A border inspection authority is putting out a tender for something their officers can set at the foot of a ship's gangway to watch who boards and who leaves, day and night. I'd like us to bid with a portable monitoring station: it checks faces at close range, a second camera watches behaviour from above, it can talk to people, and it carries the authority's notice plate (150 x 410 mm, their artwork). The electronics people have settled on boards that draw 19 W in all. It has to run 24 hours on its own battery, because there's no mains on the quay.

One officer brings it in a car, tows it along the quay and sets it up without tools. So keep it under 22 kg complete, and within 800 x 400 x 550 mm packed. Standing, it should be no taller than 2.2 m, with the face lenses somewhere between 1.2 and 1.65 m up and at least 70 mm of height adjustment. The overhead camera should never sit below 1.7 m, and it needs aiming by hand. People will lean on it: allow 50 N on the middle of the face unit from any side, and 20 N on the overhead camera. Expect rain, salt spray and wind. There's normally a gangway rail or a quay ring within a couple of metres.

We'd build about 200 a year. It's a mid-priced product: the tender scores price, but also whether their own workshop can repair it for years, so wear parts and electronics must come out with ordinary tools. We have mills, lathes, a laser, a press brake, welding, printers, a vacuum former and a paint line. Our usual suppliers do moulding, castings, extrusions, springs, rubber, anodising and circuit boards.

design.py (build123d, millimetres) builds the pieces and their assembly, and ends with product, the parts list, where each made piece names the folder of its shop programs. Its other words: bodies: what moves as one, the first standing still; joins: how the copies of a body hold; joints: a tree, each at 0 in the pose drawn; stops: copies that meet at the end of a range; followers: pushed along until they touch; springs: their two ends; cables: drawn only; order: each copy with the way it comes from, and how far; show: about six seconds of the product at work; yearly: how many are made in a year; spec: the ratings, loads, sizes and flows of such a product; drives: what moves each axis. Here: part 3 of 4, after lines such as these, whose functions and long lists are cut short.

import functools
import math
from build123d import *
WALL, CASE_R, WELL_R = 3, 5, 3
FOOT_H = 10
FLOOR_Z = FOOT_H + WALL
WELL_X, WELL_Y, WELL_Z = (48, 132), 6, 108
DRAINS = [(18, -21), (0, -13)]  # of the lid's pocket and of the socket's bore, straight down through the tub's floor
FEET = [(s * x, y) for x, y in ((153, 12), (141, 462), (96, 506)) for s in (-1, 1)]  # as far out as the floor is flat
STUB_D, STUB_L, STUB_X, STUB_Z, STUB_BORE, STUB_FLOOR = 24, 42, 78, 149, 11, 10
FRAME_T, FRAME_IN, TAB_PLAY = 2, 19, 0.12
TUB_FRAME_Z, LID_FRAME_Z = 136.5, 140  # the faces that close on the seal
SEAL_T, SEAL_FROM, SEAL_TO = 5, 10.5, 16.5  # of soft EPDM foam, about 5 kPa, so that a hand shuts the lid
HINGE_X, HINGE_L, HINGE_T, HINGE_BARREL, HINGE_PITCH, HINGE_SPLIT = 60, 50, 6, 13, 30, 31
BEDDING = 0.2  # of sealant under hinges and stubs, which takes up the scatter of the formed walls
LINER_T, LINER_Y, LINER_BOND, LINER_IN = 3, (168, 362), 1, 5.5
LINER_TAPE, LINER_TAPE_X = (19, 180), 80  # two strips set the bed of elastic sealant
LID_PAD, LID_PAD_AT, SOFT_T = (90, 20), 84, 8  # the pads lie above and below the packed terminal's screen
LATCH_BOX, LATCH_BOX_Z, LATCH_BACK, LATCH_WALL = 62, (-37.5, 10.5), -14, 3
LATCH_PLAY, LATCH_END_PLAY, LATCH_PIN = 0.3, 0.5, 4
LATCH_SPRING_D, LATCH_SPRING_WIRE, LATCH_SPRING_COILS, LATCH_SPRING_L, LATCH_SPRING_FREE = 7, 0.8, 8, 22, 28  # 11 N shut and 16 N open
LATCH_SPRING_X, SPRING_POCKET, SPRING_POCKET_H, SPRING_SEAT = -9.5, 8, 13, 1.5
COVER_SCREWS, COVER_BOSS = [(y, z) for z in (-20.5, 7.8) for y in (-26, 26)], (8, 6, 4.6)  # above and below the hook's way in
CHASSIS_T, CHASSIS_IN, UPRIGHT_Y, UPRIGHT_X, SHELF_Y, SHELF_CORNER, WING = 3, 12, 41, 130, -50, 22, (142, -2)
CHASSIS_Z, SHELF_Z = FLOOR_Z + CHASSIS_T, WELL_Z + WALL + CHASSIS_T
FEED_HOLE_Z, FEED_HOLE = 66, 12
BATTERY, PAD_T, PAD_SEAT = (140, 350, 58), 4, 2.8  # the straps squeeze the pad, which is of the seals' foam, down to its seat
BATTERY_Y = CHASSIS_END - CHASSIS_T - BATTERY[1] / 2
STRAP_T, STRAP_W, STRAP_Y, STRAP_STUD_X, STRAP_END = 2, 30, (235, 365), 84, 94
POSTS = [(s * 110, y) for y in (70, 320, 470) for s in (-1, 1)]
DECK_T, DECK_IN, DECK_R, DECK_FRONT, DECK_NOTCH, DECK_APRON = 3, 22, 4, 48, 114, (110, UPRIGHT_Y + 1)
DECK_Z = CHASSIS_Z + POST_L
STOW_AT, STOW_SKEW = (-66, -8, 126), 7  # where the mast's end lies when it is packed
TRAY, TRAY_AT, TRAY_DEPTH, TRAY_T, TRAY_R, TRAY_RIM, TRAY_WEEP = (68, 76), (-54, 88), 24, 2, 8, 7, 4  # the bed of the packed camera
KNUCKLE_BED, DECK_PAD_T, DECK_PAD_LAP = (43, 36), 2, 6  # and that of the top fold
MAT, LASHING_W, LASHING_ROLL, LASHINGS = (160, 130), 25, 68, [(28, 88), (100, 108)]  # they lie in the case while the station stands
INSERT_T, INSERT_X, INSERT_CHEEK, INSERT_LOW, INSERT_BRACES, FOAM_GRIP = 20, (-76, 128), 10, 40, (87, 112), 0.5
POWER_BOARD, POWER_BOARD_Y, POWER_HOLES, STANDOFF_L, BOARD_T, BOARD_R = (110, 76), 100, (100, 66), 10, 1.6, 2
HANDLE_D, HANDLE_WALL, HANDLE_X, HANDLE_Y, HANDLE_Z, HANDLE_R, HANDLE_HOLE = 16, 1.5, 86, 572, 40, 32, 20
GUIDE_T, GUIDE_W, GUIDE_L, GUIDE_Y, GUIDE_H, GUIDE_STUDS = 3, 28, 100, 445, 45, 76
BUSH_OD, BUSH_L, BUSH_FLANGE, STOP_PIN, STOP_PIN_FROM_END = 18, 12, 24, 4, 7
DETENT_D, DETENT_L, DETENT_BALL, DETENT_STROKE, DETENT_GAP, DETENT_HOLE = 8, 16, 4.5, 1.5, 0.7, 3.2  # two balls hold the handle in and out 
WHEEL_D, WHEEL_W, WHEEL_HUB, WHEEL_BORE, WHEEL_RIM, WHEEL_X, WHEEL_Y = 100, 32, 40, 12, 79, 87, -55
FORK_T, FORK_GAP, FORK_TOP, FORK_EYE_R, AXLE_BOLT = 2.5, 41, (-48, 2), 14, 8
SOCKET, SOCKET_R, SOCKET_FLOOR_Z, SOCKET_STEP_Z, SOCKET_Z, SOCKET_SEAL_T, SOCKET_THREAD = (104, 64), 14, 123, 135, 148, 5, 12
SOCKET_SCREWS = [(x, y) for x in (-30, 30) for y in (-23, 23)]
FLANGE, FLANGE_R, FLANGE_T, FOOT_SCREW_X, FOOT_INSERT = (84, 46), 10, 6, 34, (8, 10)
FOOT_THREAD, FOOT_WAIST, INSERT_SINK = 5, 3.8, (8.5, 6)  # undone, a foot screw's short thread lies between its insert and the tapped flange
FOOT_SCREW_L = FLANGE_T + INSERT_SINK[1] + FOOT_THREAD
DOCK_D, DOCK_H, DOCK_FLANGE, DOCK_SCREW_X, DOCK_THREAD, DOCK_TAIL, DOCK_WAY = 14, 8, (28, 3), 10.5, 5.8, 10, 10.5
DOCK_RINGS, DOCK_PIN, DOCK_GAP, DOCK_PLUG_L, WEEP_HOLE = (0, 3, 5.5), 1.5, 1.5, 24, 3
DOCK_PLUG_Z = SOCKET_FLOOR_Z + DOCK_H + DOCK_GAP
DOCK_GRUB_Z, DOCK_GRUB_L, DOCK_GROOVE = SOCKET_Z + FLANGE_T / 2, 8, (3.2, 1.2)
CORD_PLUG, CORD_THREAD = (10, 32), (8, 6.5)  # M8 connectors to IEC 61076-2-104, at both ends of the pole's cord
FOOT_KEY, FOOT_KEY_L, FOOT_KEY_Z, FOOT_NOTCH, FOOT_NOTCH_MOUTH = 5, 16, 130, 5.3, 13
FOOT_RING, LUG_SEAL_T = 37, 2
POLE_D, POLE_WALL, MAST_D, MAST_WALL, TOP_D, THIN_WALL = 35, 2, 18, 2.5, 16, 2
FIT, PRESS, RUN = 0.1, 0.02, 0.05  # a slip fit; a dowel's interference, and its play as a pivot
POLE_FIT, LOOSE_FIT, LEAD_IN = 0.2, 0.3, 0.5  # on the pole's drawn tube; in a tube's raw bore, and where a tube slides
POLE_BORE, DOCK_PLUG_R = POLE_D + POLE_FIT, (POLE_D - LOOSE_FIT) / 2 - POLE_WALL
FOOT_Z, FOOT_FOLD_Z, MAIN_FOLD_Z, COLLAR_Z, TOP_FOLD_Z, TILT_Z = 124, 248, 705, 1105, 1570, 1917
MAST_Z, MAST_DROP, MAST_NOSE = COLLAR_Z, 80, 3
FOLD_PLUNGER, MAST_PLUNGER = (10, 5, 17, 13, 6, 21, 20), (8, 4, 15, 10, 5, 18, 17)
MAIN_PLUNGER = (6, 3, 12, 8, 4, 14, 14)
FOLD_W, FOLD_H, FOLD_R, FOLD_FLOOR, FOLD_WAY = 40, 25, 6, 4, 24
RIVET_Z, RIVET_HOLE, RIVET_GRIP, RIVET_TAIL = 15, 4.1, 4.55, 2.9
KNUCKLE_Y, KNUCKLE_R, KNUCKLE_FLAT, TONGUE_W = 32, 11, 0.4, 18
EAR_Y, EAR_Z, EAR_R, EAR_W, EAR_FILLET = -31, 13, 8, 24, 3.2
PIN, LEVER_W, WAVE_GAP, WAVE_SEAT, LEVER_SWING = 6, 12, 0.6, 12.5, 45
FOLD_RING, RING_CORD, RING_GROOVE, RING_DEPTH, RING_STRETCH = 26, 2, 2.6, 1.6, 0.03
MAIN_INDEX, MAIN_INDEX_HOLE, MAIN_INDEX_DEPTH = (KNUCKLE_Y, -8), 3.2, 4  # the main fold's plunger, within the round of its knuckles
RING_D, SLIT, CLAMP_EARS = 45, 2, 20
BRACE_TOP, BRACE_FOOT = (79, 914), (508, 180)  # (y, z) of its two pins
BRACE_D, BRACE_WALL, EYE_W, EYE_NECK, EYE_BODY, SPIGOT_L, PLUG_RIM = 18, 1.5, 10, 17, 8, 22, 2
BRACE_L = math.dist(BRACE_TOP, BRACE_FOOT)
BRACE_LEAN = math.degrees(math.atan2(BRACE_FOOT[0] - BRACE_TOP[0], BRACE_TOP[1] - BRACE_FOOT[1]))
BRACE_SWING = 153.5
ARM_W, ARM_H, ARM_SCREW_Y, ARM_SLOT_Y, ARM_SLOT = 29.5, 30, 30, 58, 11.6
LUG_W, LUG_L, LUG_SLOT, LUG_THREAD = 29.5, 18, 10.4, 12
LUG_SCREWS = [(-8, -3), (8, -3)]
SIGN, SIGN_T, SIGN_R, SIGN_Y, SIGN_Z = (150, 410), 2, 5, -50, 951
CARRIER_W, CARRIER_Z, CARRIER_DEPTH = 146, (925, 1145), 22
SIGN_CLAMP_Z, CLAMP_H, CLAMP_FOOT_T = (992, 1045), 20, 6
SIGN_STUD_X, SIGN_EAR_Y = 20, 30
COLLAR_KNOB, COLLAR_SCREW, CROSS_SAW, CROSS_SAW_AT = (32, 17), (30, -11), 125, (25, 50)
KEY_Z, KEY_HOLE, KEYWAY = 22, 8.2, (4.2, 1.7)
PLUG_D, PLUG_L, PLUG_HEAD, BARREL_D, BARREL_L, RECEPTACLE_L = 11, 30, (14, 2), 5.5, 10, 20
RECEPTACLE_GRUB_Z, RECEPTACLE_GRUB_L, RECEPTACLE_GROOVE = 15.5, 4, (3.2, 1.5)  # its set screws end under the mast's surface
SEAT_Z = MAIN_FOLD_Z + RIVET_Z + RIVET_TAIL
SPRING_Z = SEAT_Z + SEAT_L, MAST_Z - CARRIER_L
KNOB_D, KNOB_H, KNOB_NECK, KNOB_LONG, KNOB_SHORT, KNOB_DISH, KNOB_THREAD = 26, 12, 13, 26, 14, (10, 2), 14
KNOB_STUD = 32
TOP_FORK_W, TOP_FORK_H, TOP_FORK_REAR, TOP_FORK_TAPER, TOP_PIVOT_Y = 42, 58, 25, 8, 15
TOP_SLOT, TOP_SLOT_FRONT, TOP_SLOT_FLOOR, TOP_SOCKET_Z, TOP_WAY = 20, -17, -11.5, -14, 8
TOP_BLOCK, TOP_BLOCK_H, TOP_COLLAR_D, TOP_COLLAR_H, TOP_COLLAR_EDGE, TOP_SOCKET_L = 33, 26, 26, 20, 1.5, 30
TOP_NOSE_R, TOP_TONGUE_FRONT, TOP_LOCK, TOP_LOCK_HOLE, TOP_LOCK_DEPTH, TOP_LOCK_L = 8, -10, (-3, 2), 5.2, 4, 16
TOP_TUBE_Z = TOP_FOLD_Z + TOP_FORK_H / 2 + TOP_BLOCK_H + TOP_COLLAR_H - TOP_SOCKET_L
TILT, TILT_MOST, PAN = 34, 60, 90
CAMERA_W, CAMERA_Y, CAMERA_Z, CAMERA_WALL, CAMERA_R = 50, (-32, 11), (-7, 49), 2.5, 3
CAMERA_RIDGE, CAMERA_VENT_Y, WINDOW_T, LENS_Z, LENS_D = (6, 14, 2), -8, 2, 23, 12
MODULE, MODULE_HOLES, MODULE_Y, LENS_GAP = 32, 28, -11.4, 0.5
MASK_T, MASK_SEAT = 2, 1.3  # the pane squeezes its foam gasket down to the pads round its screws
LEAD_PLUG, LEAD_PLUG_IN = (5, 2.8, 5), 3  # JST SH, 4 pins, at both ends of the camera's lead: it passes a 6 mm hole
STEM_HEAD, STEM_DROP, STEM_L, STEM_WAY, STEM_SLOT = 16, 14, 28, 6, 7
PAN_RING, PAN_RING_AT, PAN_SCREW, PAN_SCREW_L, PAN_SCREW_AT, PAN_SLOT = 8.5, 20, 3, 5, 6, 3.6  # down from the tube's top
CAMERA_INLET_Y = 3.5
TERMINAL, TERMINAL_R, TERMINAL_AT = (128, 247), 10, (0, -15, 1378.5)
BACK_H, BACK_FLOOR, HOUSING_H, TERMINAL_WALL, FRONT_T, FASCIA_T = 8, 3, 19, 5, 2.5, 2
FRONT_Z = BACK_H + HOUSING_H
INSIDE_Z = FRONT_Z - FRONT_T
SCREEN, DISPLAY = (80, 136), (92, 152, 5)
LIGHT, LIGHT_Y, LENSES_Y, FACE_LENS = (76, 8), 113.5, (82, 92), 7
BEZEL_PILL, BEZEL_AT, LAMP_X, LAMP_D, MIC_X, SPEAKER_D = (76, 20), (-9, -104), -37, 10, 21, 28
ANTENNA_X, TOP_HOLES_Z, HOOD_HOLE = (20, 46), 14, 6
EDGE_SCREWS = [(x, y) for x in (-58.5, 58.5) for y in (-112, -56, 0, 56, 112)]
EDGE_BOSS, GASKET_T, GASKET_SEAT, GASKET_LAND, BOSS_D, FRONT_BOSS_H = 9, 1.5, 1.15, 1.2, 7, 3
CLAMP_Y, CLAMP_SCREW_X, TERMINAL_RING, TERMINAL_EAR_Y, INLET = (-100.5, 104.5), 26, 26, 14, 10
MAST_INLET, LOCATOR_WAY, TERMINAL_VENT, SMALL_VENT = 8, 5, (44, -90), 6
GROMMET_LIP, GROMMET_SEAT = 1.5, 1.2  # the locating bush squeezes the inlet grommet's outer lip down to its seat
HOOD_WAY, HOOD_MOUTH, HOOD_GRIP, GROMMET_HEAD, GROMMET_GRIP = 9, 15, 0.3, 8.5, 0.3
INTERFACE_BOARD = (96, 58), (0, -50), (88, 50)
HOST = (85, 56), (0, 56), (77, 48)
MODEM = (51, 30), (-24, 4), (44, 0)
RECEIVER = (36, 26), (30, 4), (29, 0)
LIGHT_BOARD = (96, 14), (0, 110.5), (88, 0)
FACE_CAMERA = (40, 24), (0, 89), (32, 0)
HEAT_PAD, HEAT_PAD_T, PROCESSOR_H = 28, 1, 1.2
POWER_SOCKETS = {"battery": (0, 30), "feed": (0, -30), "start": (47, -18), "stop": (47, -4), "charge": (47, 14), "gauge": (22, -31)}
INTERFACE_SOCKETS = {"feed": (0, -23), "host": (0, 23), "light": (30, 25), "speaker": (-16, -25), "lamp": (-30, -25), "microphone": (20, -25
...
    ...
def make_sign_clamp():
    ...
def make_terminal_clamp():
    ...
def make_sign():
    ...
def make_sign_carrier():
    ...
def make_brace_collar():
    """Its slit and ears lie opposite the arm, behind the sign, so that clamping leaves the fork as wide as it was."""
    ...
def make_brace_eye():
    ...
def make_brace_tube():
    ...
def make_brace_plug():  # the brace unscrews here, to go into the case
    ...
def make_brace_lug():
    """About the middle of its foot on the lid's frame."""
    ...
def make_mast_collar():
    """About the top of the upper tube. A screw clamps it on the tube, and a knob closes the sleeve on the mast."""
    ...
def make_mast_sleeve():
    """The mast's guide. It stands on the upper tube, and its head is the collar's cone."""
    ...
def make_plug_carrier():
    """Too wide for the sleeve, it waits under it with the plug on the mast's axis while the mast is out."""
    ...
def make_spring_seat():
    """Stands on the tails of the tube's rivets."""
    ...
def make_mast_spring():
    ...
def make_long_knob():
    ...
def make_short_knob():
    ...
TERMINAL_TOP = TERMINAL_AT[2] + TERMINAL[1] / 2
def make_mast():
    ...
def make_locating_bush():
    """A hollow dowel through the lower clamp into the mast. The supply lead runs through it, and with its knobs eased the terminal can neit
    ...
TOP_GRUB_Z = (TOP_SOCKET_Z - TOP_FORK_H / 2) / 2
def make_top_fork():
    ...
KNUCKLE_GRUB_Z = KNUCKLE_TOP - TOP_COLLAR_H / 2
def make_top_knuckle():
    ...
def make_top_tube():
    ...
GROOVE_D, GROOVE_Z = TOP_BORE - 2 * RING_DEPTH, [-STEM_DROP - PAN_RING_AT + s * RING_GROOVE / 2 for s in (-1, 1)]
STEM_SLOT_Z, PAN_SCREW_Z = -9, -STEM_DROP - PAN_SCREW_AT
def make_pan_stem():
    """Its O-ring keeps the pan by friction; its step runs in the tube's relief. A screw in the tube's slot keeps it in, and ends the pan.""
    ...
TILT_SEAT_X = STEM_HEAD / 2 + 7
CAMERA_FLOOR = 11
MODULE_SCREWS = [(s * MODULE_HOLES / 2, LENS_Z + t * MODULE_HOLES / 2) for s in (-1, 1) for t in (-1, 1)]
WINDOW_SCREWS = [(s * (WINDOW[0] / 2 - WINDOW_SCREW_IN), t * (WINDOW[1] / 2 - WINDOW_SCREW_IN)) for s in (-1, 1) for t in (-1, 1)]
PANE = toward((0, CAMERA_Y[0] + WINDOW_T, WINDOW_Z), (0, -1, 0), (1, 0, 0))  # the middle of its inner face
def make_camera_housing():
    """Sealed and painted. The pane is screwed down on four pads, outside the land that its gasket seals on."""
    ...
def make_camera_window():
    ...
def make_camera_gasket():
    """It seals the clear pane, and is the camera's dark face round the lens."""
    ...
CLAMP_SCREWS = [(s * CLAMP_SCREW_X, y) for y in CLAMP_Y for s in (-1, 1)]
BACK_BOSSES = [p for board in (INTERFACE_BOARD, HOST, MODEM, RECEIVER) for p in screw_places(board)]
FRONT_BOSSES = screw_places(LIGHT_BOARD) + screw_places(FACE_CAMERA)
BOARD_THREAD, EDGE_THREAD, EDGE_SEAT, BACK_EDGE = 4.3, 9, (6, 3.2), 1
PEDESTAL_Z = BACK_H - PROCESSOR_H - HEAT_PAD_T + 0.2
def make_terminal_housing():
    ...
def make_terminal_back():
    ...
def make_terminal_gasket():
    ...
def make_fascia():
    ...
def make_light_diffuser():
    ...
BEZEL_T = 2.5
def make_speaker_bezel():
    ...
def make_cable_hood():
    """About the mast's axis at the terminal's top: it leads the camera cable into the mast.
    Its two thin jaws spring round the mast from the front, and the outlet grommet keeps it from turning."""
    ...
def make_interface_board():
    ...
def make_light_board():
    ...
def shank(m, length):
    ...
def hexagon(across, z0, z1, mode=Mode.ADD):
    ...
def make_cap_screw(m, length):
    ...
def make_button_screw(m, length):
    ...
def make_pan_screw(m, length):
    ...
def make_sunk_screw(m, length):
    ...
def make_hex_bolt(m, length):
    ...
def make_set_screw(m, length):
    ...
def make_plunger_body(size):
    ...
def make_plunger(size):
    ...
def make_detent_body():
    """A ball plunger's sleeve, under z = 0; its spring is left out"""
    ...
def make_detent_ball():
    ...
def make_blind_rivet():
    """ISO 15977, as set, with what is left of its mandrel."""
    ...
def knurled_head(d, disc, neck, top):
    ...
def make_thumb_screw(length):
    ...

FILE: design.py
@piece
def make_captive_screw():
    """Its waist turns freely in the flange's thread."""
    root = FOOT_THREAD - FOOT_SCREW_L
    with BuildPart() as screw:
        add(knurled_head(*CAPTIVE_HEAD))
        spun([(0, 0), (FOOT_WAIST / 2, 0), (FOOT_WAIST / 2, root), (2.5, root), (2.5, 0.6 - FOOT_SCREW_L), (FOOT_WAIST / 2, -FOOT_SCREW_L), (0, -FOOT_SCREW_L)])
    return screw.part


@piece
def make_flange_nut():
    across, height, flange, rim = FLANGE_NUT
    with BuildPart() as nut:
        hexagon(across, 0, height)
        spun([(0, 0), (flange / 2, 0), (flange / 2, rim), (0, 2 * rim)])
        Hole(5 / 2)
    return nut.part


@piece
def make_wing_screw(length):
    span, height, seat, crown, boss, thickness = WING_HEAD
    with BuildPart() as screw:
        spun([(0, 0), (seat / 2, 0), (crown / 2, boss), (0, boss)])
        wing = [(crown / 2, 1), (span / 2, boss, 4), (span / 2, height, 4), (crown / 2 + 1, height, 4), (crown / 2 - 2, boss - 1)]
        extrude(Plane.XZ * outline(wing + [(-p[0], *p[1:]) for p in reversed(wing)]), thickness / 2, both=True)
        shank(5, length)
    return screw.part


@piece
def make_lock_nut(m):
    across, body, height = LOCK_NUT[m]
    with BuildPart() as nut:
        hexagon(across, 0, body)
        spun([(0, body), (0.47 * across, body), (0.4 * across, height), (0, height)])
        Hole(m / 2)
    return nut.part


@piece
def make_rod(d, length, down=False):
    """A dowel or a clinch stud on z = 0, or a threaded rod under it."""
    with BuildPart() as rod:
        Cylinder(d / 2, length, align=DOWN if down else UP)
        chamfer(rod.edges().filter_by(GeomType.CIRCLE), d / 10)
    return rod.part


@piece
def make_spring_pin(d, length):
    with BuildPart() as pin:
        Cylinder(d / 2, length, align=DOWN)
        chamfer(pin.edges().filter_by(GeomType.CIRCLE), 0.75, d / 10)
        Hole(0.3 * d)
        Box(0.12 * d, d, length, align=(Align.CENTER, Align.MAX, Align.MAX), mode=Mode.SUBTRACT)
    return pin.part


def make_washer(bore, outside, thickness):
    return make_tube(outside, (outside - bore) / 2, thickness)


@piece
def make_o_ring(bore, cord):
    with BuildPart() as ring:
        Torus((bore + cord) / 2, cord / 2)
    return ring.part


@piece
def make_turned(*profile):
    with BuildPart() as body:
        spun(profile)
    return body.part


def make_clinch_nut(m):
    hole, body, height, shank_l = CLINCH_NUT[m]
    return make_turned((m / 2, height), (body / 2, height), (body / 2, 0), (hole / 2, 0), (hole / 2, -shank_l), (m / 2, -shank_l))


def make_wiper():
    """Only its thin lip touches the tube."""
    lip, bore = HANDLE_D / 2 - 0.25, HANDLE_D / 2 + 0.5
    return make_turned((lip, 2), (13, 2, 0.8), (13, 0), (HANDLE_HOLE / 2, 0), (HANDLE_HOLE / 2, -6), (bore, -6), (bore, 0.8), (lip, 1.5))


def make_bush(bore, outside, length, flange, rim):
    return make_turned((bore / 2, rim), (flange / 2, rim, 0.4 * rim), (flange / 2, 0), (outside / 2, 0), (outside / 2, rim - length), (bore / 2, rim - length))


def make_split_grommet(hole, length, head):
    """Cut open along one side, so that it goes round the lead after its plugs have passed; the cut is left out"""
    return make_bush(3, hole + GROMMET_GRIP, length, head, 1)


def make_inlet_grommet():
    neck, lip = MAST_INLET / 2, INLET / 2 - 0.3
    return make_turned((2, BACK_FLOOR + 1), (5.5, BACK_FLOOR + 1, 0.4), (5.5, BACK_FLOOR), (neck, BACK_FLOOR), (neck, 0), (lip, 0), (lip, -GROMMET_LIP, 0.4), (2, -GROMMET_LIP))


@piece
def make_clip_bush(bore, hole, length, flange, sheet):
    """Slit, so that its barb goes through the sheet."""
    r, barb = (hole - FIT) / 2, -sheet - 2 * FIT
    with BuildPart() as bush:
        spun([(0, 1), (flange / 2, 1, 0.4), (flange / 2, 0), (r, 0), (r, barb), (r + 0.5, barb), (r, barb - 3), (r, 1 - length), (0, 1 - length)])
        Hole(bore / 2)
        Box(3, flange, 2 * length, align=(Align.CENTER, Align.MIN, Align.CENTER), mode=Mode.SUBTRACT)
    return bush.part


def make_panel_part(head, height, barrel, depth):
    """A head on a barrel that goes through a wall."""
    return make_turned((0, height), (head / 2, height, min(1.5, height / 2)), (head / 2, 0), (barrel / 2, 0), (barrel / 2, -depth), (0, -depth))


@piece
def make_panel_nut(barrel, across, height=3):
    with BuildPart() as nut:
        hexagon(across, -height, 0)
        Hole(barrel / 2)
    return nut.part


@piece
def make_thin_nut():
    """ISO 4035 M10 x 1."""
    with BuildPart() as nut:
        hexagon(16, 0, 5)
        Hole(FOLD_PLUNGER[0] / 2)
    return nut.part


@piece
def make_button_body():
    with BuildPart() as body:
        spun([(0, -3), (6.1, -3), (6.1, 2), (8.2, 2), (9, 1.2), (9, 0), (8, 0), (8, -15), (7, -15), (7, -26), (0, -26)])
        with Locations((0, -4, -26), (0, 4, -26)):
            Box(2.8, 0.5, 7, align=DOWN)
    return body.part

@piece
def make_wheel_centre():
    rim, wall, boss = WHEEL_RIM / 2, 3.8, 15
    with BuildPart() as centre:
        Cylinder(rim, WHEEL_W)
        Cylinder(rim - wall, WHEEL_W, mode=Mode.SUBTRACT)
        Cylinder(rim - 1, 2 * wall)
        Cylinder(boss, WHEEL_HUB)
        Hole(WHEEL_BORE / 2)
    return centre.part


def make_wheel_tread():
    return make_turned((WHEEL_RIM / 2, -WHEEL_W / 2), (WHEEL_D / 2, -WHEEL_W / 2, 5), (WHEEL_D / 2, WHEEL_W / 2, 5), (WHEEL_RIM / 2, WHEEL_W / 2))


@piece
def make_hinge_leaf(side):
    """The fixed leaf (-1), with the pin, or the moving one (+1)."""
    r, end = HINGE_BARREL / 2, HINGE_L / 2
    low, high = (-end, HINGE_SPLIT - end) if side < 0 else (HINGE_SPLIT - end + 0.2, end)
    with BuildPart() as leaf:
        extrude(outline([(side * (r + 0.3), -end), (side * end, -end, 3), (side * end, end, 3), (side * (r + 0.3), end)]), HINGE_T)
        extrude(outline([(0, low), (side * (r + 1), low), (side * (r + 1), high), (0, high)]), HINGE_T)
        with Locations(toward((0, low, r), (0, 1, 0))):
            Cylinder(r, high - low, align=UP)
            Cylinder(PIN / 2 + 0.02 * (side > 0), HINGE_L - 0.5, align=UP, mode=Mode.ADD if side < 0 else Mode.SUBTRACT)
        with Locations(*((side * HINGE_PITCH / 2, s * HINGE_PITCH / 2, HINGE_T) for s in (-1, 1))):
            CounterSinkHole(2.65, 5.3, counter_sink_angle=90)
    return leaf.part


@piece
def make_battery():
    with BuildPart() as battery:
        Box(*BATTERY, align=UP)
        fillet(battery.edges(), 4)
        with Locations(toward((0, -BATTERY[1] / 2, BATTERY[2] / 2), (0, -1, 0))):
            Cylinder(7, 6, align=UP)  # the lead's gland
    return battery.part


@piece
def make_dock_socket():
    """Flat pads in rings, potted on their leads; it is screwed down from above, and comes out that way with its leads."""
    length, thickness = DOCK_FLANGE
    with BuildPart() as socket:
        spun([(0, DOCK_H), (DOCK_D / 2, DOCK_H, 0.5), (DOCK_D / 2, thickness), (DOCK_TAIL / 2, thickness), (DOCK_TAIL / 2, -DOCK_H), (0, -DOCK_H)])
        with BuildSketch():
            SlotOverall(length, DOCK_D + 1)
        extrude(amount=thickness)
        drilled([(s * DOCK_SCREW_X, 0, thickness) for s in (-1, 1)], CLEARANCE[3], thickness)
    return socket.part


@piece
def make_dock_plug():
    """A spring pin for each ring, so that it mates at any angle, and never with its poles swapped."""
    with BuildPart() as plug:
        r, (width, depth), z = DOCK_PLUG_R, DOCK_GROOVE, DOCK_GRUB_Z - DOCK_PLUG_Z
        spun([(0, 0), (r, 0), (r, z - width / 2), (r - depth, z - width / 2), (r - depth, z + width / 2), (r, z + width / 2), (r, DOCK_PLUG_L), (0, DOCK_PLUG_L)])
        drilled([(0, 0, DOCK_PLUG_L)], CORD_THREAD[0], CORD_THREAD[1] + 2)
        with Locations(*((r, 0) for r in DOCK_RINGS)):
            Cylinder(DOCK_PIN / 2, DOCK_GAP, align=DOWN)
    return plug.part


def make_mast_plug():
    head, rim, r = PLUG_HEAD[0] / 2, PLUG_HEAD[1], BARREL_D / 2
    bore, floor = CORD_THREAD[0] / 2, CORD_THREAD[1] + 2 - PLUG_L
    return make_turned((0, BARREL_L), (r, BARREL_L, 0.5), (r, 0), (head, 0), (head, -rim), (PLUG_D / 2, -rim), (PLUG_D / 2, -PLUG_L), (bore, -PLUG_L), (bore, floor), (0, floor))


def make_cord_plug():
    (d, length), (m, reach) = CORD_PLUG, CORD_THREAD
    return make_turned((0, length), (3, length), (d / 2, 0.7 * length), (d / 2, 0), (m / 2, 0), (m / 2, -reach), (0, -reach))


@piece
def make_lead_plug():
    with BuildPart() as plug:
        Box(*LEAD_PLUG, align=UP)
    return plug.part


@piece
def make_liner_tape():
    with BuildPart() as tape:
        Box(*LINER_TAPE, LINER_BOND, align=UP)
    return tape.part


@piece
def make_lashing_strap():
    """Rolled up, with its buckle on the outside; the turns are left out"""
    with BuildPart() as strap:
        Cylinder(LASHING_ROLL / 2, LASHING_W, align=UP)
        Hole(5)
        with Locations((0, LASHING_ROLL / 2 - 1, 0)):
            Box(40, 14, LASHING_W + 7, align=(Align.CENTER, Align.MIN, Align.MIN))
    return strap.part


def make_mast_receptacle():
    r, bore = MAST_D / 2 - MAST_WALL - LOOSE_FIT / 2, BARREL_D / 2 + FIT
    (width, depth), z = RECEPTACLE_GROOVE, RECEPTACLE_GRUB_Z
    groove = [(r, z + width / 2), (r - depth, z + width / 2), (r - depth, z - width / 2), (r, z - width / 2)]
    return make_turned((0, RECEPTACLE_L), (r, RECEPTACLE_L), *groove, (r, 0), (bore + 1.5, 0), (bore, 2.5), (bore, BARREL_L + 1), (0, BARREL_L + 1))


@piece
def make_brace_pin():
    """Ball lock pin with a 30 mm grip; the balls are left out"""
    return make_turned((0, 18.5), (3, 18.5), (3, 15), (9, 15, 1.5), (9, 2, 1.5), (5, 2), (5, 0), (PIN / 2, 0), (PIN / 2, -36), (PIN / 2 - 1, -37), (0, -37))


@piece
def make_module(size, pitch, screw, *blocks, socket=None):
    """A bought board with its shields and sockets: (x, y, length, width, height), under the board if negative; socket: where the camera's lead plugs in."""
    with BuildPart() as module:
        add(bare_board(size, pitch, screw))
        for x, y, length, width, height in blocks:
            with Locations((x, y, BOARD_T if height > 0 else 0)):
                Box(length, width, abs(height), align=UP if height > 0 else DOWN)
        if socket:
            with Locations(toward(*socket)):
                Box(*(v - PRESS for v in LEAD_PLUG), align=UP, mode=Mode.SUBTRACT)
    return module.part


@piece
def make_heat_pad():
    with BuildPart() as pad:
        Box(HEAT_PAD, HEAT_PAD, HEAT_PAD_T, align=UP)
    return pad.part


@piece
def make_display():
    with BuildPart() as display:
        Box(*DISPLAY, align=DOWN)
        with BuildSketch():
            RectangleRounded(*SCREEN, 2)
        extrude(amount=FRONT_T + FASCIA_T)
    return display.part


def make_lens(d, length):
    return make_turned((0, 0), (d / 2, 0), (d / 2, length), (d / 2 - 1, length), (d / 2 - 1, length - 0.6), (0, length - 0.2))


def make_speaker():
    r = SPEAKER_D / 2
    return make_turned((0, -1.2), (5, -2), (r - 2, -0.6), (r - 2, 0), (r, 0), (r, -1.1), (r - 2.3, -1.1), (11, -3.1), (6.75, -3.1), (6.75, -5), (0, -5))


# ---------------------------------------------------------------- places
FOLDS = [Pos(0, 0, FOOT_FOLD_Z), Pos(0, 0, MAIN_FOLD_Z) * Rot(0, 180, 0)]
RIVETS = [toward((s * FOLD_W / 2, 0, z + t * RIVET_Z), (s, 0, 0)) for z in (FOOT_FOLD_Z, MAIN_FOLD_Z) for t in (-1, 1) for s in (-1, 1)]
LEVER_X = -WAVE_GAP / 2
BRACE = Pos(0, *BRACE_TOP) * Rot(BRACE_LEAN, 0, 0)
BRACE_ENDS = [BRACE, BRACE * Pos(0, 0, -BRACE_L) * Rot(180, 0, 0)]
FACE = Pos(*TERMINAL_AT) * Rot(90, 0, 0)
TOP_FOLD = Pos(0, 0, TOP_FOLD_Z)
HEAD = Pos(0, 0, TILT_Z)
CAMERA = HEAD * Rot(TILT, 0, 0)
LEFT, RIGHT, BEHIND, AHEAD, BELOW, ABOVE = (-1, 0, 0), (1, 0, 0), (0, 1, 0), (0, -1, 0), (0, 0, -1), (0, 0, 1)
KNOBS = [toward((-CLAMP_EARS / 2, y, z), LEFT) for y, z in ((COLLAR_KNOB[0], COLLAR_Z + COLLAR_KNOB[1]), *((TERMINAL_EAR_Y, TERMINAL_AT[2] + y) for y in CLAMP_Y))]
AXLES = [toward((s * WHEEL_X, WHEEL_Y, WHEEL_D / 2), (s, 0, 0)) for s in (-1, 1)]
SIGN_STUDS = [(s * SIGN_STUD_X, z) for z in SIGN_CLAMP_Z for s in (-1, 1)]
FRONT_BOARD_Z = INSIDE_Z - FRONT_BOSS_H - BOARD_T
THROUGH_WALL = Pos(0, 0, -WALL)
UNDER_FRAME = Pos(0, 0, -WALL - TAB_PLAY - FRAME_T) * Rot(180, 0, 0)
FORK_OUT = FORK_GAP / 2 + FORK_T
DETENT_Z = HANDLE_Z + HANDLE_D / 2 + DETENT_GAP
BALL_Z = HANDLE_Z + HANDLE_D / 2 + math.sqrt(DETENT_BALL**2 - DETENT_HOLE**2) / 2
FOLD_INDEX = FOLDS[0] * toward((TONGUE_W / 2 + LOOSE_FIT + FOLD_PLUNGER[2], *INDEX_HOLES[0]), RIGHT)
MAIN_INDEX_AT = FOLDS[1] * toward((TONGUE_W / 2 + LOOSE_FIT + MAIN_PLUNGER[2], *MAIN_INDEX), RIGHT)  # this fold is turned over, so it points left
MAST_INDEX = toward((MAST_D / 2 - KEYWAY[1] + FIT + MAST_PLUNGER[1] + MAST_PLUNGER[2], 0, COLLAR_Z + KEY_Z), RIGHT)
BRACE_PINS = [toward((LUG_W / 2, *BRACE_FOOT), RIGHT), toward((ARM_W / 2, *BRACE_TOP), RIGHT)]
STOWED = Pos(*STOW_AT) * Rot(0, 0, -STOW_SKEW) * Rot(-90, 0, 0) * Pos(0, 0, -MAST_Z)  # takes the mast from the pole into the case
INSERT_Z = [TERMINAL_AT[2] + y - math.copysign(KNOB_D + INSERT_T, y) / 2 for y in CLAMP_Y]  # between the knobs
HOST_SOCKET, MODULE_SOCKET = ((0, 26.5 - LEAD_PLUG_IN, BOARD_T + 2), BEHIND, RIGHT), ((0, 4, LEAD_PLUG_IN - 4), BELOW, RIGHT)
HOST_AT, MODULE_AT = FACE * Pos(*HOST[1], BACK_H), CAMERA * toward((0, MODULE_Y, LENS_Z), AHEAD, RIGHT)
LEAD_PLUGS = [HOST_AT * toward(*HOST_SOCKET), MODULE_AT * toward(*MODULE_SOCKET)]
CORD_PLUGS = [Pos(0, 0, DOCK_PLUG_Z + DOCK_PLUG_L), toward((0, 0, MAST_Z - PLUG_L), BELOW)]
LATCH_SPRINGS = [latch * Pos(LATCH_SPRING_X, 0, -LATCH_SPRING_L) for latch in LATCHES]


def under_mast(z, height, x=0):
    """A level place in the case, under or over that point of the packed mast."""
    return Pos(*STOW_AT[:2], height) * Rot(0, 0, -STOW_SKEW) * Pos(x, z - MAST_Z)


KNUCKLE_BED_AT = under_mast(TOP_FOLD_Z - (TOP_FORK_H + TOP_BLOCK_H) / 2, 0)

if __name__ == "__main__":
    assembly = Compound(children=[
        Location() * make_tub(),  # Tub-1
        Location() * make_chassis(),  # Chassis-1
        Location() * make_tub_frame(),  # Tub frame-1
        *[Pos(x, y, FOOT_H) * make_turned((0, 18), (3, 18), (3, 0), (12.5, 0), (10.5, -FOOT_H, 1.5), (0, -FOOT_H)) for x, y in FEET],  # Rubber foot
        *[Pos(x, y, CHASSIS_Z) * make_lock_nut(6) for x, y in FEET],  # Foot nut
        *[Pos(x, y, FLOOR_Z) * make_rod(4, 14) for x, y in CHASSIS_STUDS],  # Chassis stud
        *[Pos(x, y, FLOOR_Z) * make_rod(5, 16) for x, y in GUIDE_STUD_PLACES],  # Guide stud
        *[Pos(x, y, FLOOR_Z) * make_tube(4.2, 0.6, STANDOFF_L) for x, y in STANDOFFS],  # Standoff
        toward((0, UPRIGHT_Y, FEED_HOLE_Z), BEHIND) * make_clip_bush(10, FEED_HOLE, 8, 16, CHASSIS_T),  # Feed bush-1
        *[Pos(s * WHEEL_X, 0, WELL_Z) * make_left_cheek() for s in (-1, 1)],  # Left cheek
        *[Pos(s * WHEEL_X, 0, WELL_Z) * make_right_cheek() for s in (-1, 1)],  # Right cheek
        *[Pos(x, y, WELL_Z - FORK_T) * make_rod(5, 16) for x, y in FORK_HOLES],  # Fork stud
        *[Pos(x, y, SHELF_Z) * make_lock_nut(5) for x, y in FORK_HOLES],  # Fork nut
        *[axle * make_wheel_centre() for axle in AXLES],  # Wheel centre
        *[axle * make_wheel_tread() for axle in AXLES],  # Wheel tread
        *[axle * Pos(0, 0, -FORK_GAP / 2) * make_axle_sleeve() for axle in AXLES],  # Axle sleeve
        *[axle * Pos(0, 0, FORK_OUT) * make_hex_bolt(AXLE_BOLT, 60) for axle in AXLES],  # Axle bolt
        *[axle * Pos(0, 0, -FORK_OUT) * Rot(180, 0, 0) * make_lock_nut(AXLE_BOLT) for axle in AXLES],  # Axle nut
        Pos(0, 0, SHELF_Z) * make_pole_socket(),  # Pole socket-1
        *[toward((x, y, SHELF_Z - CHASSIS_T), BELOW) * make_cap_screw(5, 12) for x, y in SOCKET_SCREWS],  # Socket screw
        Pos(0, 0, SOCKET_STEP_Z) * make_socket_seal(),  # Socket seal-1
        Pos(0, 0, SOCKET_Z - RING_DEPTH + RING_CORD / 2) * make_o_ring(FOOT_RING, RING_CORD),  # Foot seal-1
        *[Pos(s * FOOT_SCREW_X, 0, SOCKET_Z - INSERT_SINK[1] - FOOT_INSERT[1]) * make_washer(5, *FOOT_INSERT) for s in (-1, 1)],  # Foot insert
        toward((0, POLE_D / 2 - POLE_WALL + FIT, FOOT_KEY_Z), BEHIND) * make_rod(FOOT_KEY, FOOT_KEY_L),  # Foot key-1
        *[Pos(x, y, FOOT_H) * make_drain_pipe() for x, y in DRAINS],  # Drain pipe
        Pos(0, 0, SOCKET_FLOOR_Z) * make_dock_socket(),  # Dock socket-1
        *[Pos(s * DOCK_SCREW_X, 0, SOCKET_FLOOR_Z + DOCK_FLANGE[1]) * make_pan_screw(3, 8) for s in (-1, 1)],  # Dock screw
        Pos(0, BATTERY_Y, CHASSIS_Z) * make_battery_pad(),  # Battery pad-1
        Pos(0, BATTERY_Y, CHASSIS_Z + PAD_SEAT) * make_battery(),  # Battery-1
        *[Pos(0, y, CHASSIS_Z) * make_battery_strap() for y in STRAP_Y],  # Battery strap
        *[Pos(x, y, CHASSIS_Z + STRAP_T) * make_lock_nut(4) for x, y in STRAP_STUDS],  # Strap nut
        Pos(0, BATTERY_FRONT, CHASSIS_Z) * make_battery_stop(),  # Battery stop-1
        *[Pos(x, y, CHASSIS_Z + CHASSIS_T) * make_lock_nut(4) for x, y in END_STOP_STUDS],  # Stop nut
        Pos(0, POWER_BOARD_Y, FLOOR_Z + STANDOFF_L) * make_power_board(),  # Power board-1
        *[Pos(x, y, FLOOR_Z + STANDOFF_L + BOARD_T) * make_pan_screw(3, 6) for x, y in STANDOFFS],  # Power board screw
        *[Pos(s * HANDLE_X, GUIDE_Y, CHASSIS_Z) * make_handle_guide() for s in (-1, 1)],  # Handle guide
        *[Pos(x, y, CHASSIS_Z + GUIDE_T) * make_flange_nut() for x, y in GUIDE_STUD_PLACES],  # Guide nut
        *[toward((s * HANDLE_X, GUIDE_Y + t * GUIDE_L / 2, HANDLE_Z), (0, t, 0)) * make_clip_bush(HANDLE_D + LOOSE_FIT, BUSH_OD, BUSH_L, BUSH_FLANGE, GUIDE_T) for t in (-1, 1) for s in (-1, 1)],  # Handle bush
        *[toward((x, y, CHASSIS_Z + GUIDE_H - GUIDE_T), BELOW) * make_clinch_nut(DETENT_D) for x, y in DETENTS],  # Detent nut
        *[toward((x, y, DETENT_Z), BELOW) * make_detent_body() for x, y in DETENTS],  # Detent body
        *[Pos(x, y, BALL_Z) * make_detent_ball() for x, y in DETENTS],  # Detent ball
        *[place * make_wiper() for place in HANDLE_HOLES],  # Handle wiper
        Pos(0, 0, HANDLE_Z) * make_tow_handle(),  # Tow handle-1
        *[Pos(s * HANDLE_X, UPRIGHT_Y + STOP_PIN_FROM_END, HANDLE_Z + 12) * make_spring_pin(STOP_PIN, 24) for s in (-1, 1)],  # Handle stop pin
        *[Pos(x, y, CHASSIS_Z) * make_deck_post() for x, y in POSTS],  # Deck post
        Pos(0, 0, DECK_Z) * make_deck(),  # Deck-1
        Pos(*TRAY_AT, DECK_Z + DECK_T + TRAY_T) * make_camera_tray(),  # Camera tray-1
        Pos(0, 0, DECK_Z - DECK_PAD_T) * KNUCKLE_BED_AT * make_deck_pad(),  # Deck pad-1
        *[Pos(x, y, DECK_Z + DECK_T) * make_button_screw(4, 12) for x, y in POSTS],  # Deck screw
        *[STOWED * Pos(0, STOW_H, z + INSERT_T / 2) * Rot(180, 0, 0) * make_storage_insert() for z in INSERT_Z],  # Storage insert
        under_mast(sum(INSERT_Z) / 2, DECK_Z + DECK_T, sum(INSERT_X) / 2) * make_pole_mat(),  # Pole mat-1
        *[Pos(x, y, DECK_Z + DECK_T) * make_lashing_strap() for x, y in LASHINGS],  # Lashing strap
        GAUGE * make_panel_part(28, 4, 20, 20),  # Charge gauge-1
        GAUGE * THROUGH_WALL * make_panel_nut(20, 24),  # Gauge nut-1
        BUTTONS[0] * make_button_body(),  # Start button body-1
        BUTTONS[1] * make_button_body(),  # Stop button body-1
        BUTTONS[0] * make_turned((0, -0.5), (6, -0.5), (6, 8, 2), (0, 8)),  # Start button-1
        BUTTONS[1] * make_turned((0, -0.5), (6, -0.5), (6, 8, 2), (0, 8)),  # Stop button-1
        *[place * THROUGH_WALL * make_panel_nut(16, 18) for place in BUTTONS + [CHARGE]],  # Panel nut
        CHARGE * make_panel_part(22, 12, 16, 16),  # Charge socket-1
        VENT * make_panel_part(17, 6, 12, 10),  # Case vent-1
        VENT * THROUGH_WALL * make_panel_nut(12, 15),  # Vent nut-1
        *[latch * make_latch_housing() for latch in LATCHES],  # Latch housing
        *[latch * make_latch_hook() for latch in LATCHES],  # Latch hook
        *[latch * make_latch_cover() for latch in LATCHES],  # Latch cover
        *[latch * toward((LATCH_BACK - LATCH_WALL, *p), LEFT) * make_pan_screw(2.2, 9.5) for latch in LATCHES for p in COVER_SCREWS],  # Cover screw
        *[latch * toward((0, -30, 0), BEHIND) * make_rod(LATCH_PIN, 60) for latch in LATCHES],  # Latch pin
        *[place * make_latch_spring() for place in LATCH_SPRINGS],  # Latch spring
        *[leaf * make_hinge_leaf(-1) for leaf in TUB_LEAVES],  # Hinge fixed leaf
        *[leaf * make_hinge_leaf(1) for leaf in LID_LEAVES],  # Hinge moving leaf
        *[place * Pos(0, 0, BEDDING + HINGE_T) * make_sunk_screw(5, 16) for place in TUB_HINGE_HOLES + LID_HINGE_HOLES],  # Hinge screw
        *[place * UNDER_FRAME * make_clinch_nut(5) for place in TUB_HINGE_HOLES + LID_HINGE_HOLES + STUBS],  # Frame nut
        Location() * make_lid(),  # Lid-1
        Pos(0, BRACE_FOOT[0], LUG_CEILING) * Rot(180 - REAR_SLOPE, 0, 0) * make_lug_seal(),  # Lug seal-1
        Location() * make_lid_frame(),  # Lid frame-1
        Location() * make_lid_liner(),  # Lid liner-1
        *[Pos(s * LINER_TAPE_X, sum(LINER_Y) / 2, LINER_Z + LINER_T) * make_liner_tape() for s in (-1, 1)],  # Liner tape
        *[Pos(under_mast(TERMINAL_AT[2] + s * LID_PAD_AT, LINER_Z - SOFT_T).position) * make_lid_pad() for s in (-1, 1)],  # Lid pad
        Pos(0, 0, LID_FRAME_Z - SEAL_T) * make_lid_seal(),  # Lid seal-1
        *[place * Pos(0, 0, BEDDING) * make_stand_stub() for place in STUBS],  # Stand stub
        *[place * Pos(0, 0, BEDDING + STUB_FLOOR) * make_cap_screw(5, 20) for place in STUBS],  # Stub screw
        Pos(0, BRACE_FOOT[0], LUG_Z) * make_brace_lug(),  # Brace lug-1
        *[toward((x, BRACE_FOOT[0] + y, LID_FRAME_Z), BELOW) * make_button_screw(5, 12) for x, y in LUG_SCREWS],  # Lug screw
        *[place * make_brace_pin() for place in BRACE_PINS],  # Brace pin
        Pos(0, 0, FOOT_Z) * make_foot_tube(),  # Foot tube-1
        Pos(0, 0, SOCKET_Z) * make_foot_flange(),  # Foot flange-1
        Pos(0, 0, DOCK_PLUG_Z) * make_dock_plug(),  # Dock plug-1
        *[toward((0, s * (DOCK_PLUG_R - DOCK_GROOVE[1] + DOCK_GRUB_L), DOCK_GRUB_Z), (0, s, 0)) * make_set_screw(3, DOCK_GRUB_L) for s in (-1, 1)],  # Dock set screw
        *[place * make_cord_plug() for place in CORD_PLUGS],  # Cord plug
        *[Pos(s * FOOT_SCREW_X, 0, SOCKET_Z + FLANGE_T) * make_captive_screw() for s in (-1, 1)],  # Foot screw
        FOLDS[0] * make_foot_lever_half(),  # Foot lever half-1
        FOLDS[1] * make_lever_half(),  # Lever half-1
        FOLD_INDEX * make_plunger_body(FOLD_PLUNGER),  # Fold plunger body-1
        FOLD_INDEX * make_plunger(FOLD_PLUNGER),  # Fold plunger-1
        FOLDS[0] * toward((FOLD_W / 2, *INDEX_HOLES[0]), RIGHT) * make_thin_nut(),  # Plunger nut-1
        MAIN_INDEX_AT * make_plunger_body(MAIN_PLUNGER),  # Main plunger body-1
        MAIN_INDEX_AT * make_plunger(MAIN_PLUNGER),  # Main plunger-1
        FOLDS[0] * make_foot_catch_half(),  # Foot catch half-1
        FOLDS[1] * make_catch_half(),  # Catch half-1
        FOLDS[0] * Pos(LEVER_X, EAR_Y, -EAR_Z) * make_foot_lever(),  # Foot lever-1
        FOLDS[1] * Pos(LEVER_X, EAR_Y, -EAR_Z) * make_fold_lever(),  # Fold lever-1
        *[fold * toward((LEVER_X + LEVER_W / 2 + 0.05, EAR_Y, -EAR_Z), RIGHT) * make_washer(6.4, 12, 0.5) for fold in FOLDS],  # Lever washer
        *[fold * toward((-EAR_W / 2, EAR_Y, -EAR_Z), RIGHT) * make_rod(PIN, EAR_W) for fold in FOLDS],  # Lever pin
        *[fold * toward((-EAR_W / 2, EAR_Y, EAR_Z), RIGHT) * make_rod(PIN, EAR_W) for fold in FOLDS],  # Catch pin
        *[fold * toward((-FOLD_W / 2, KNUCKLE_Y, 0), RIGHT) * make_rod(PIN, FOLD_W) for fold in FOLDS],  # Fold pin
        *[fold * Pos(0, 0, RING_CORD / 2 - RING_DEPTH) * make_o_ring(FOLD_RING, RING_CORD) for fold in FOLDS],  # Fold seal
        *[fold * toward((0, 0, way * FOLD_FLOOR), (0, 0, way)) * make_fold_bush() for fold in FOLDS for way in (-1, 1)],  # Fold bush
        *[place * make_blind_rivet() for place in RIVETS],  # Tube rivet
        Pos(0, 0, FOOT_FOLD_Z + FOLD_FLOOR) * make_lower_tube(),  # Lower tube-1
        Pos(0, 0, MAIN_FOLD_Z + FOLD_FLOOR) * make_upper_tube(),  # Upper tube-1
        Pos(0, 0, BRACE_TOP[1]) * Rot(0, 0, 180) * make_brace_collar(),  # Brace collar-1
        toward((CLAMP_EARS / 2, -ARM_SCREW_Y, BRACE_TOP[1]), RIGHT) * make_cap_screw(5, 20),  # Arm screw-1
        *[end * make_brace_eye() for end in BRACE_ENDS],  # Brace eye
        *[end * Pos(0, 0, PLUG_RIM - BRACE_L / 2) * make_brace_tube() for end in BRACE_ENDS],  # Brace tube
        *[end * Pos(0, 0, -BRACE_L / 2) * make_brace_plug() for end in BRACE_ENDS],  # Brace plug

        BRACE * Pos(0, 0, 18 - BRACE_L / 2) * make_rod(8, 36, down=True),  # Brace stud-1
        *[Pos(0, 0, z) * make_sign_clamp() for z in SIGN_CLAMP_Z],  # Sign clamp
        *[toward((-CLAMP_EARS / 2, SIGN_EAR_Y, z), LEFT) * make_thumb_screw(20) for z in SIGN_CLAMP_Z],  # Sign screw
        Pos(0, SIGN_Y, CARRIER_Z[0]) * make_sign_carrier(),  # Sign carrier-1
        *[toward((x, SIGN_Y, z), BEHIND) * make_rod(4, 14) for x, z in SIGN_STUDS],  # Sign stud
        *[toward((x, SIGN_Y + SIGN_T + CLAMP_FOOT_T, z), BEHIND) * make_lock_nut(4) for x, z in SIGN_STUDS],  # Sign nut
        toward((0, SIGN_Y, SIGN_Z), AHEAD, RIGHT) * make_sign(),  # Sign-1
        Pos(0, 0, COLLAR_Z) * make_mast_collar(),  # Mast collar-1
        toward((-CLAMP_EARS / 2, COLLAR_SCREW[0], COLLAR_Z + COLLAR_SCREW[1]), LEFT) * make_cap_screw(5, 20),  # Collar screw-1
        Pos(0, 0, COLLAR_Z) * make_mast_sleeve(),  # Mast sleeve-1
        MAST_INDEX * make_plunger_body(MAST_PLUNGER),  # Mast plunger body-1
        MAST_INDEX * make_plunger(MAST_PLUNGER),  # Mast plunger-1
        toward((0, 0, SEAT_Z), BELOW) * make_spring_seat(),  # Spring seat-1
        Pos(0, 0, SPRING_Z[0]) * make_mast_spring(),  # Mast spring-1
        Pos(0, 0, MAST_Z) * make_plug_carrier(),  # Plug carrier-1
        *[place * make_long_knob() for place in KNOBS[:2]],  # Long knob
        KNOBS[2] * make_short_knob(),  # Short knob-1
        *[place * Pos(0, 0, KNOB_STUD - CLAMP_EARS) * make_rod(6, KNOB_STUD, down=True) for place in KNOBS],  # Knob stud
        Pos(0, 0, MAST_Z) * make_mast(),  # Mast-1
        Pos(0, 0, MAST_Z) * make_mast_receptacle(),  # Mast receptacle-1
        *[toward((0, s * (MAST_D / 2 - MAST_WALL - LOOSE_FIT / 2 - RECEPTACLE_GROOVE[1] + RECEPTACLE_GRUB_L), MAST_Z + RECEPTACLE_GRUB_Z), (0, s, 0)) * make_set_screw(3, RECEPTACLE_GRUB_L) for s in (-1, 1)],  # Mast set screw
        Pos(0, 0, MAST_Z) * make_mast_plug(),  # Mast plug-1
        *[Pos(0, 0, TERMINAL_AT[2] + y) * make_terminal_clamp() for y in CLAMP_Y],  # Terminal clamp
        FACE * toward((0, CLAMP_Y[0], -GROMMET_SEAT), BELOW) * make_locating_bush(),  # Locating bush-1
        *[FACE * toward((x, y, -CLAMP_FOOT_T), BELOW) * make_cap_screw(4, 12) for x, y in CLAMP_SCREWS],  # Clamp screw
        FACE * make_terminal_back(),  # Terminal back-1
        FACE * toward((*TERMINAL_VENT, 0), BELOW) * make_panel_part(11, 2, SMALL_VENT, 4),  # Terminal vent-1
        FACE * Pos(0, 0, BACK_H - GASKET_SEAT) * make_terminal_gasket(),  # Terminal gasket-1
        FACE * make_terminal_housing(),  # Terminal housing-1
        *[FACE * toward((x, y, EDGE_SEAT[1]), BELOW) * make_cap_screw(3, 12) for x, y in EDGE_SCREWS],  # Edge screw
        FACE * Pos(0, 0, FRONT_Z) * make_fascia(),  # Fascia-1
        FACE * Pos(0, LIGHT_Y, FRONT_Z) * make_light_diffuser(),  # Light diffuser-1
        FACE * Pos(0, BEZEL_AT[1], FRONT_Z) * make_speaker_bezel(),  # Speaker bezel-1
        FACE * Pos(LAMP_X, BEZEL_AT[1], FRONT_Z + BEZEL_T) * make_panel_part(15, 2, LAMP_D, 14),  # Status lamp-1
        FACE * Pos(LAMP_X, BEZEL_AT[1], INSIDE_Z) * make_panel_nut(LAMP_D, 13),  # Lamp nut-1
        FACE * Pos(0, BEZEL_AT[1], INSIDE_Z) * make_speaker(),  # Speaker-1
        FACE * Pos(MIC_X, BEZEL_AT[1], FRONT_Z) * make_rod(6, 2.7, down=True),  # Microphone-1
        FACE * Pos(0, 0, INSIDE_Z) * make_display(),  # Touch display-1
        FACE * Pos(*LIGHT_BOARD[1], FRONT_BOARD_Z) * make_light_board(),  # Light board-1
        FACE * Pos(*FACE_CAMERA[1], FRONT_BOARD_Z) * make_module(FACE_CAMERA[0], FACE_CAMERA[2], 2.5, (0, 0, 12, 6, -3)),  # Face camera-1
        *[FACE * Pos(0, y, FRONT_BOARD_Z + BOARD_T) * make_lens(FACE_LENS, FRONT_BOSS_H + FRONT_T + FASCIA_T) for y in LENSES_Y],  # Face lens
        *[FACE * toward((x, y, FRONT_BOARD_Z), BELOW) * make_pan_screw(2.5, 6) for x, y in FRONT_BOSSES],  # Front board screw
        FACE * Pos(*INTERFACE_BOARD[1], BACK_H) * make_interface_board(),  # Interface board-1
        FACE * Pos(*HOST[1], PEDESTAL_Z) * make_heat_pad(),  # Heat pad-1
        HOST_AT * make_module(HOST[0], HOST[2], 2.5, (0, 0, 20, 20, -PROCESSOR_H), (0, 0, 40, 26, 2.5), (0, -24, 56, 5, 4), (0, 24, 40, 5, 4), socket=HOST_SOCKET),  # Host computer-1
        *[place * make_lead_plug() for place in LEAD_PLUGS],  # Lead plug
        FACE * Pos(*MODEM[1], BACK_H) * make_module(MODEM[0], MODEM[2], 2.5, (0, 0, 32, 26, 2.6)),  # Cellular card-1
        FACE * Pos(*RECEIVER[1], BACK_H) * make_module(RECEIVER[0], RECEIVER[2], 2.5, (0, 0, 16, 20, 2.6)),  # BeiDou receiver-1
        *[FACE * Pos(x, y, BACK_H + BOARD_T) * make_pan_screw(2.5, 5) for x, y in BACK_BOSSES],  # Board screw
        *[FACE * toward((x, TERMINAL[1] / 2, TOP_HOLES_Z), BEHIND) * make_panel_part(13, 9, 6, TERMINAL_WALL) for x in ANTENNA_X],  # Antenna
        Pos(0, 0, TERMINAL_TOP) * make_cable_hood(),  # Cable hood-1
        FACE * Pos(0, CLAMP_Y[0], 0) * make_inlet_grommet(),  # Inlet grommet-1
        FACE * toward((0, TERMINAL[1] / 2, TOP_HOLES_Z), BEHIND) * make_split_grommet(HOOD_HOLE, 6, GROMMET_HEAD),  # Outlet grommet-1
        TOP_FOLD * make_top_fork(),  # Top fork-1
        TOP_FOLD * Pos(0, 0, TOP_SLOT_FLOOR) * make_split_grommet(TOP_WAY, 4, 11),  # Fork grommet-1
        TOP_FOLD * make_top_knuckle(),  # Top knuckle-1
        Pos(0, 0, TOP_TUBE_Z) * make_bush(6, TOP_WAY - FIT, 30, 11, 1),  # Knuckle bush-1
        TOP_FOLD * toward((-20, TOP_PIVOT_Y, 0), RIGHT) * make_rod(PIN, 40),  # Top pin-1
        TOP_FOLD * toward((TOP_SLOT / 2 - WAVE_GAP + 0.05, TOP_PIVOT_Y, 0), RIGHT) * make_washer(6.4, 12, 0.5),  # Top washer-1
        TOP_FOLD * toward((FIT - TOP_SLOT / 2 + TOP_LOCK_DEPTH - TOP_LOCK_L, *TOP_LOCK), LEFT, ABOVE) * make_wing_screw(TOP_LOCK_L),  # Top lock screw-1
        TOP_FOLD * toward((0, MAST_D / 2 + 4, TOP_GRUB_Z), BEHIND) * make_set_screw(4, 4),  # Socket set screw-1
        TOP_FOLD * toward((0, TOP_D / 2 + 4, KNUCKLE_GRUB_Z), BEHIND) * make_set_screw(4, 4),  # Socket set screw-2
        Pos(0, 0, TOP_TUBE_Z) * make_top_tube(),  # Top tube-1
        HEAD * make_pan_stem(),  # Pan stem-1
        HEAD * Pos(0, 0, sum(GROOVE_Z) / 2) * make_o_ring(PAN_RING, RING_CORD),  # Pan seal-1
        HEAD * toward((0, STEM_WAY / 2 + PAN_SCREW_L, PAN_SCREW_Z), BEHIND) * make_set_screw(PAN_SCREW, PAN_SCREW_L),  # Pan screw-1
        CAMERA * make_camera_housing(),  # Camera housing-1
        CAMERA * Pos(0, CAMERA_INLET_Y, CAMERA_FLOOR) * make_split_grommet(HOOD_HOLE, 3.6, GROMMET_HEAD),  # Camera grommet-1
        *[HEAD * toward((s * (TILT_SEAT_X + 0.05), 0, 0), (s, 0, 0)) * make_washer(4.3, 9, 0.5) for s in (-1, 1)],  # Tilt washer
        *[HEAD * toward((s * (TILT_SEAT_X + WAVE_GAP), 0, 0), (s, 0, 0)) * make_cap_screw(4, 12) for s in (-1, 1)],  # Tilt screw
        MODULE_AT * make_module((MODULE, MODULE), (MODULE_HOLES, MODULE_HOLES), 2.2, (0, 0, 16, 16, 6), (0, 4, 12, 5, -4), socket=MODULE_SOCKET),  # Camera module-1
        CAMERA * toward((0, MODULE_Y - BOARD_T - 6, LENS_Z), AHEAD) * make_lens(LENS_D, MODULE_Y - BOARD_T - 6 - CAMERA_Y[0] - WINDOW_T - LENS_GAP),  # Camera lens-1
        *[CAMERA * toward((x, MODULE_Y - BOARD_T, z), AHEAD) * make_pan_screw(2.2, 6.5) for x, z in MODULE_SCREWS],  # Module screw
        CAMERA * PANE * Pos(0, 0, -MASK_T) * make_camera_gasket(),  # Camera gasket-1
        CAMERA * PANE * make_camera_window(),  # Camera window-1
        *[CAMERA * PANE * Pos(x, y, WINDOW_T) * make_pan_screw(2.2, 9.5) for x, y in WINDOW_SCREWS],  # Window screw
        CAMERA * Pos(0, CAMERA_VENT_Y, CAMERA_Z[1]) * make_panel_part(11, 2, SMALL_VENT, 4),  # Camera vent-1
    ])


# ---------------------------------------------------------------- product
def copies(name, *numbers):
    return [f"{name}-{k}" for k in numbers or [1]]


def each(name, count):
    return copies(name, *range(1, count + 1))


def made(material, finish, *names, **words):
    return {name: {"folder": name.lower().replace(" ", "_"), "material": material, "finish": finish, **words} for name in names}


def bought(what, finish, *names, **words):
    return {name: {"bought": what, "finish": finish, **words} for name in names}


def thread(d, z0, z1, male=True, pitch=None):
    return [{"male": male, "d": d, "pitch": pitch or PITCH.get(d, 1), "from": [0, 0, z0], "to": [0, 0, z1]}]


def joined(how, firsts, seconds):
    """Each of the first copies to its partner, or all of them to one."""
    return [[a, b, how] for a, b in zip(firsts, seconds * (len(firsts) if len(seconds) == 1 else 1))]


def joint(name, kind, on, moves, at, axis, span=None, **words):
    return {"name": name, "type": kind, "on": on, "moves": moves, "at": list(at), "axis": list(axis), **({"range": list(span)} if span else {}), **words}


def stop(name, at, a, b):
    return {"joint": name, "at": at, "between": [a, b]}


def put(names, way=None, travel=40, **words):
    names = [names] if isinstance(names, str) else names
    return {"put": names, **({"from": list(way), "travel": travel} if way else {}), **words}


def group(name, *steps):
    return {"group": name, "steps": list(steps)}


def point(place, *local):
    return [round(v, 3) for v in (place * Pos(*local)).position]


def way_of(place, *local):
    return [round(v, 5) for v in (place * Pos(*(local or ABOVE))).position - place.position]


def cable(d, colour, *runs):
    """A cable through runs of (body, point, point, ...)."""
    stations = [(body, Vector(*p)) for body, *points in runs for p in points]
    ways = [(b - a).normalized() for (_, a), (_, b) in zip(stations, stations[1:])]
    tangents = [(a + b).normalized() for a, b in zip(ways[:1] + ways, ways + ways[-1:])]
    return {"d": d, "finish": f"{colour} rubber", "through": [[body, [round(v, 2) for v in p], [round(v, 3) for v in t]] for (body, p), t in zip(stations, tangents)]}


def on_power_board(socket, x=0, y=0, z=7):
    return POWER_SOCKETS[socket][0] + x, POWER_BOARD_Y + POWER_SOCKETS[socket][1] + y, FLOOR_Z + STANDOFF_L + BOARD_T + z


def on_interface_board(socket, y=0, z=3):
    return INTERFACE_SOCKETS[socket][0], INTERFACE_BOARD[1][1] + INTERFACE_SOCKETS[socket][1] + y, BACK_H + BOARD_T + z


def in_terminal(d, colour, *points):
    return cable(d, colour, ("mast", *(point(FACE, *p) for p in points)))


def button_lead(k, socket, s):
    tag, z = point(BUTTONS[k], 0, 4 * s, -33), 70 - 8 * k + 2 * s
    return cable(1.8, ("green", "red")[k], ("case", tag, point(BUTTONS[k], 0, 4 * s, -36), (139, 22, tag[2]), (139, 50, z), (122, 92, z), (75, on_power_board(socket)[1] + 1.3 * s, z - 4), on_power_board(socket, 0, 1.3 * s, 22), on_power_board(socket, 0, 1.3 * s)))


def coil(radius, z, pitch, turns):
    """The coiled stretch of a cord, which pays out for the folds and the mast."""
    return [(0, 0, z - 15), *((*turned((radius, 0), 90 * k), z + pitch * k / 4) for k in range(4 * turns + 1)), (0, 0, z + pitch * turns + 15)]


ALLOY, SHEET, STAINLESS, WHITE, BLACK = "aluminium 6061-T6", "aluminium 5052-H32", "stainless steel 304", "#f4f5f6 paint", "black plastic"
MARINE, STEEL = "stainless steel 316", "stainless steel"
UNSCREWED = 7 * 360
FOOT_FREE = {"left foot screw": UNSCREWED, "right foot screw": UNSCREWED}
BALL_OUT = BALL_Z - DETENT_BALL / 2 - DETENT_Z + DETENT_STROKE  # what its seat keeps of the stroke
BRACE_FREE = {"brace pin": 40, "brace": BRACE_SWING}
LIFT = 750  # the pole is lifted out of its socket to be folded right over
LID_LEAF_NUTS, STUB_NUTS = copies("Frame nut", 5, 6, 7, 8), copies("Frame nut", 9, 10)
LEVER_HALVES = ["Foot lever half-1", "Lever half-1"]
HOST_TOP, LEAD_Z, GLAND_Z = BACK_H + BOARD_T + 4, 16.5, CHASSIS_Z + PAD_SEAT + BATTERY[2] / 2

product = {
    "name": "Gangway guard, portable ladder safety monitoring station",
    "yearly": 200,
    "pieces": {
        **made("ASA", "#17181a plastic", "Tub"),
        **made("ASA", "#f4f5f6 plastic", "Lid"),
        **made(SHEET, "aluminium", "Chassis", "Tub frame", "Lid frame", "Battery strap", "Battery stop", "Handle guide", "Lid liner"),
        **made(SHEET, "#dfe2e6 paint", "Sign"),
        **made(SHEET, "black paint", "Sign carrier"),
        **made(MARINE, STEEL, "Left cheek", "Right cheek"),
        **made(STAINLESS, STEEL, "Axle sleeve", "Stand stub", "Tow handle", "Mast spring", "Latch spring"),
        **made("foam", "black foam", "Lid seal", "Socket seal", "Battery pad", "Storage insert", "Lid pad", "Pole mat", "Camera gasket"),
        **made("rubber EPDM", "black rubber", "Terminal gasket", "Lug seal", "Deck pad"),
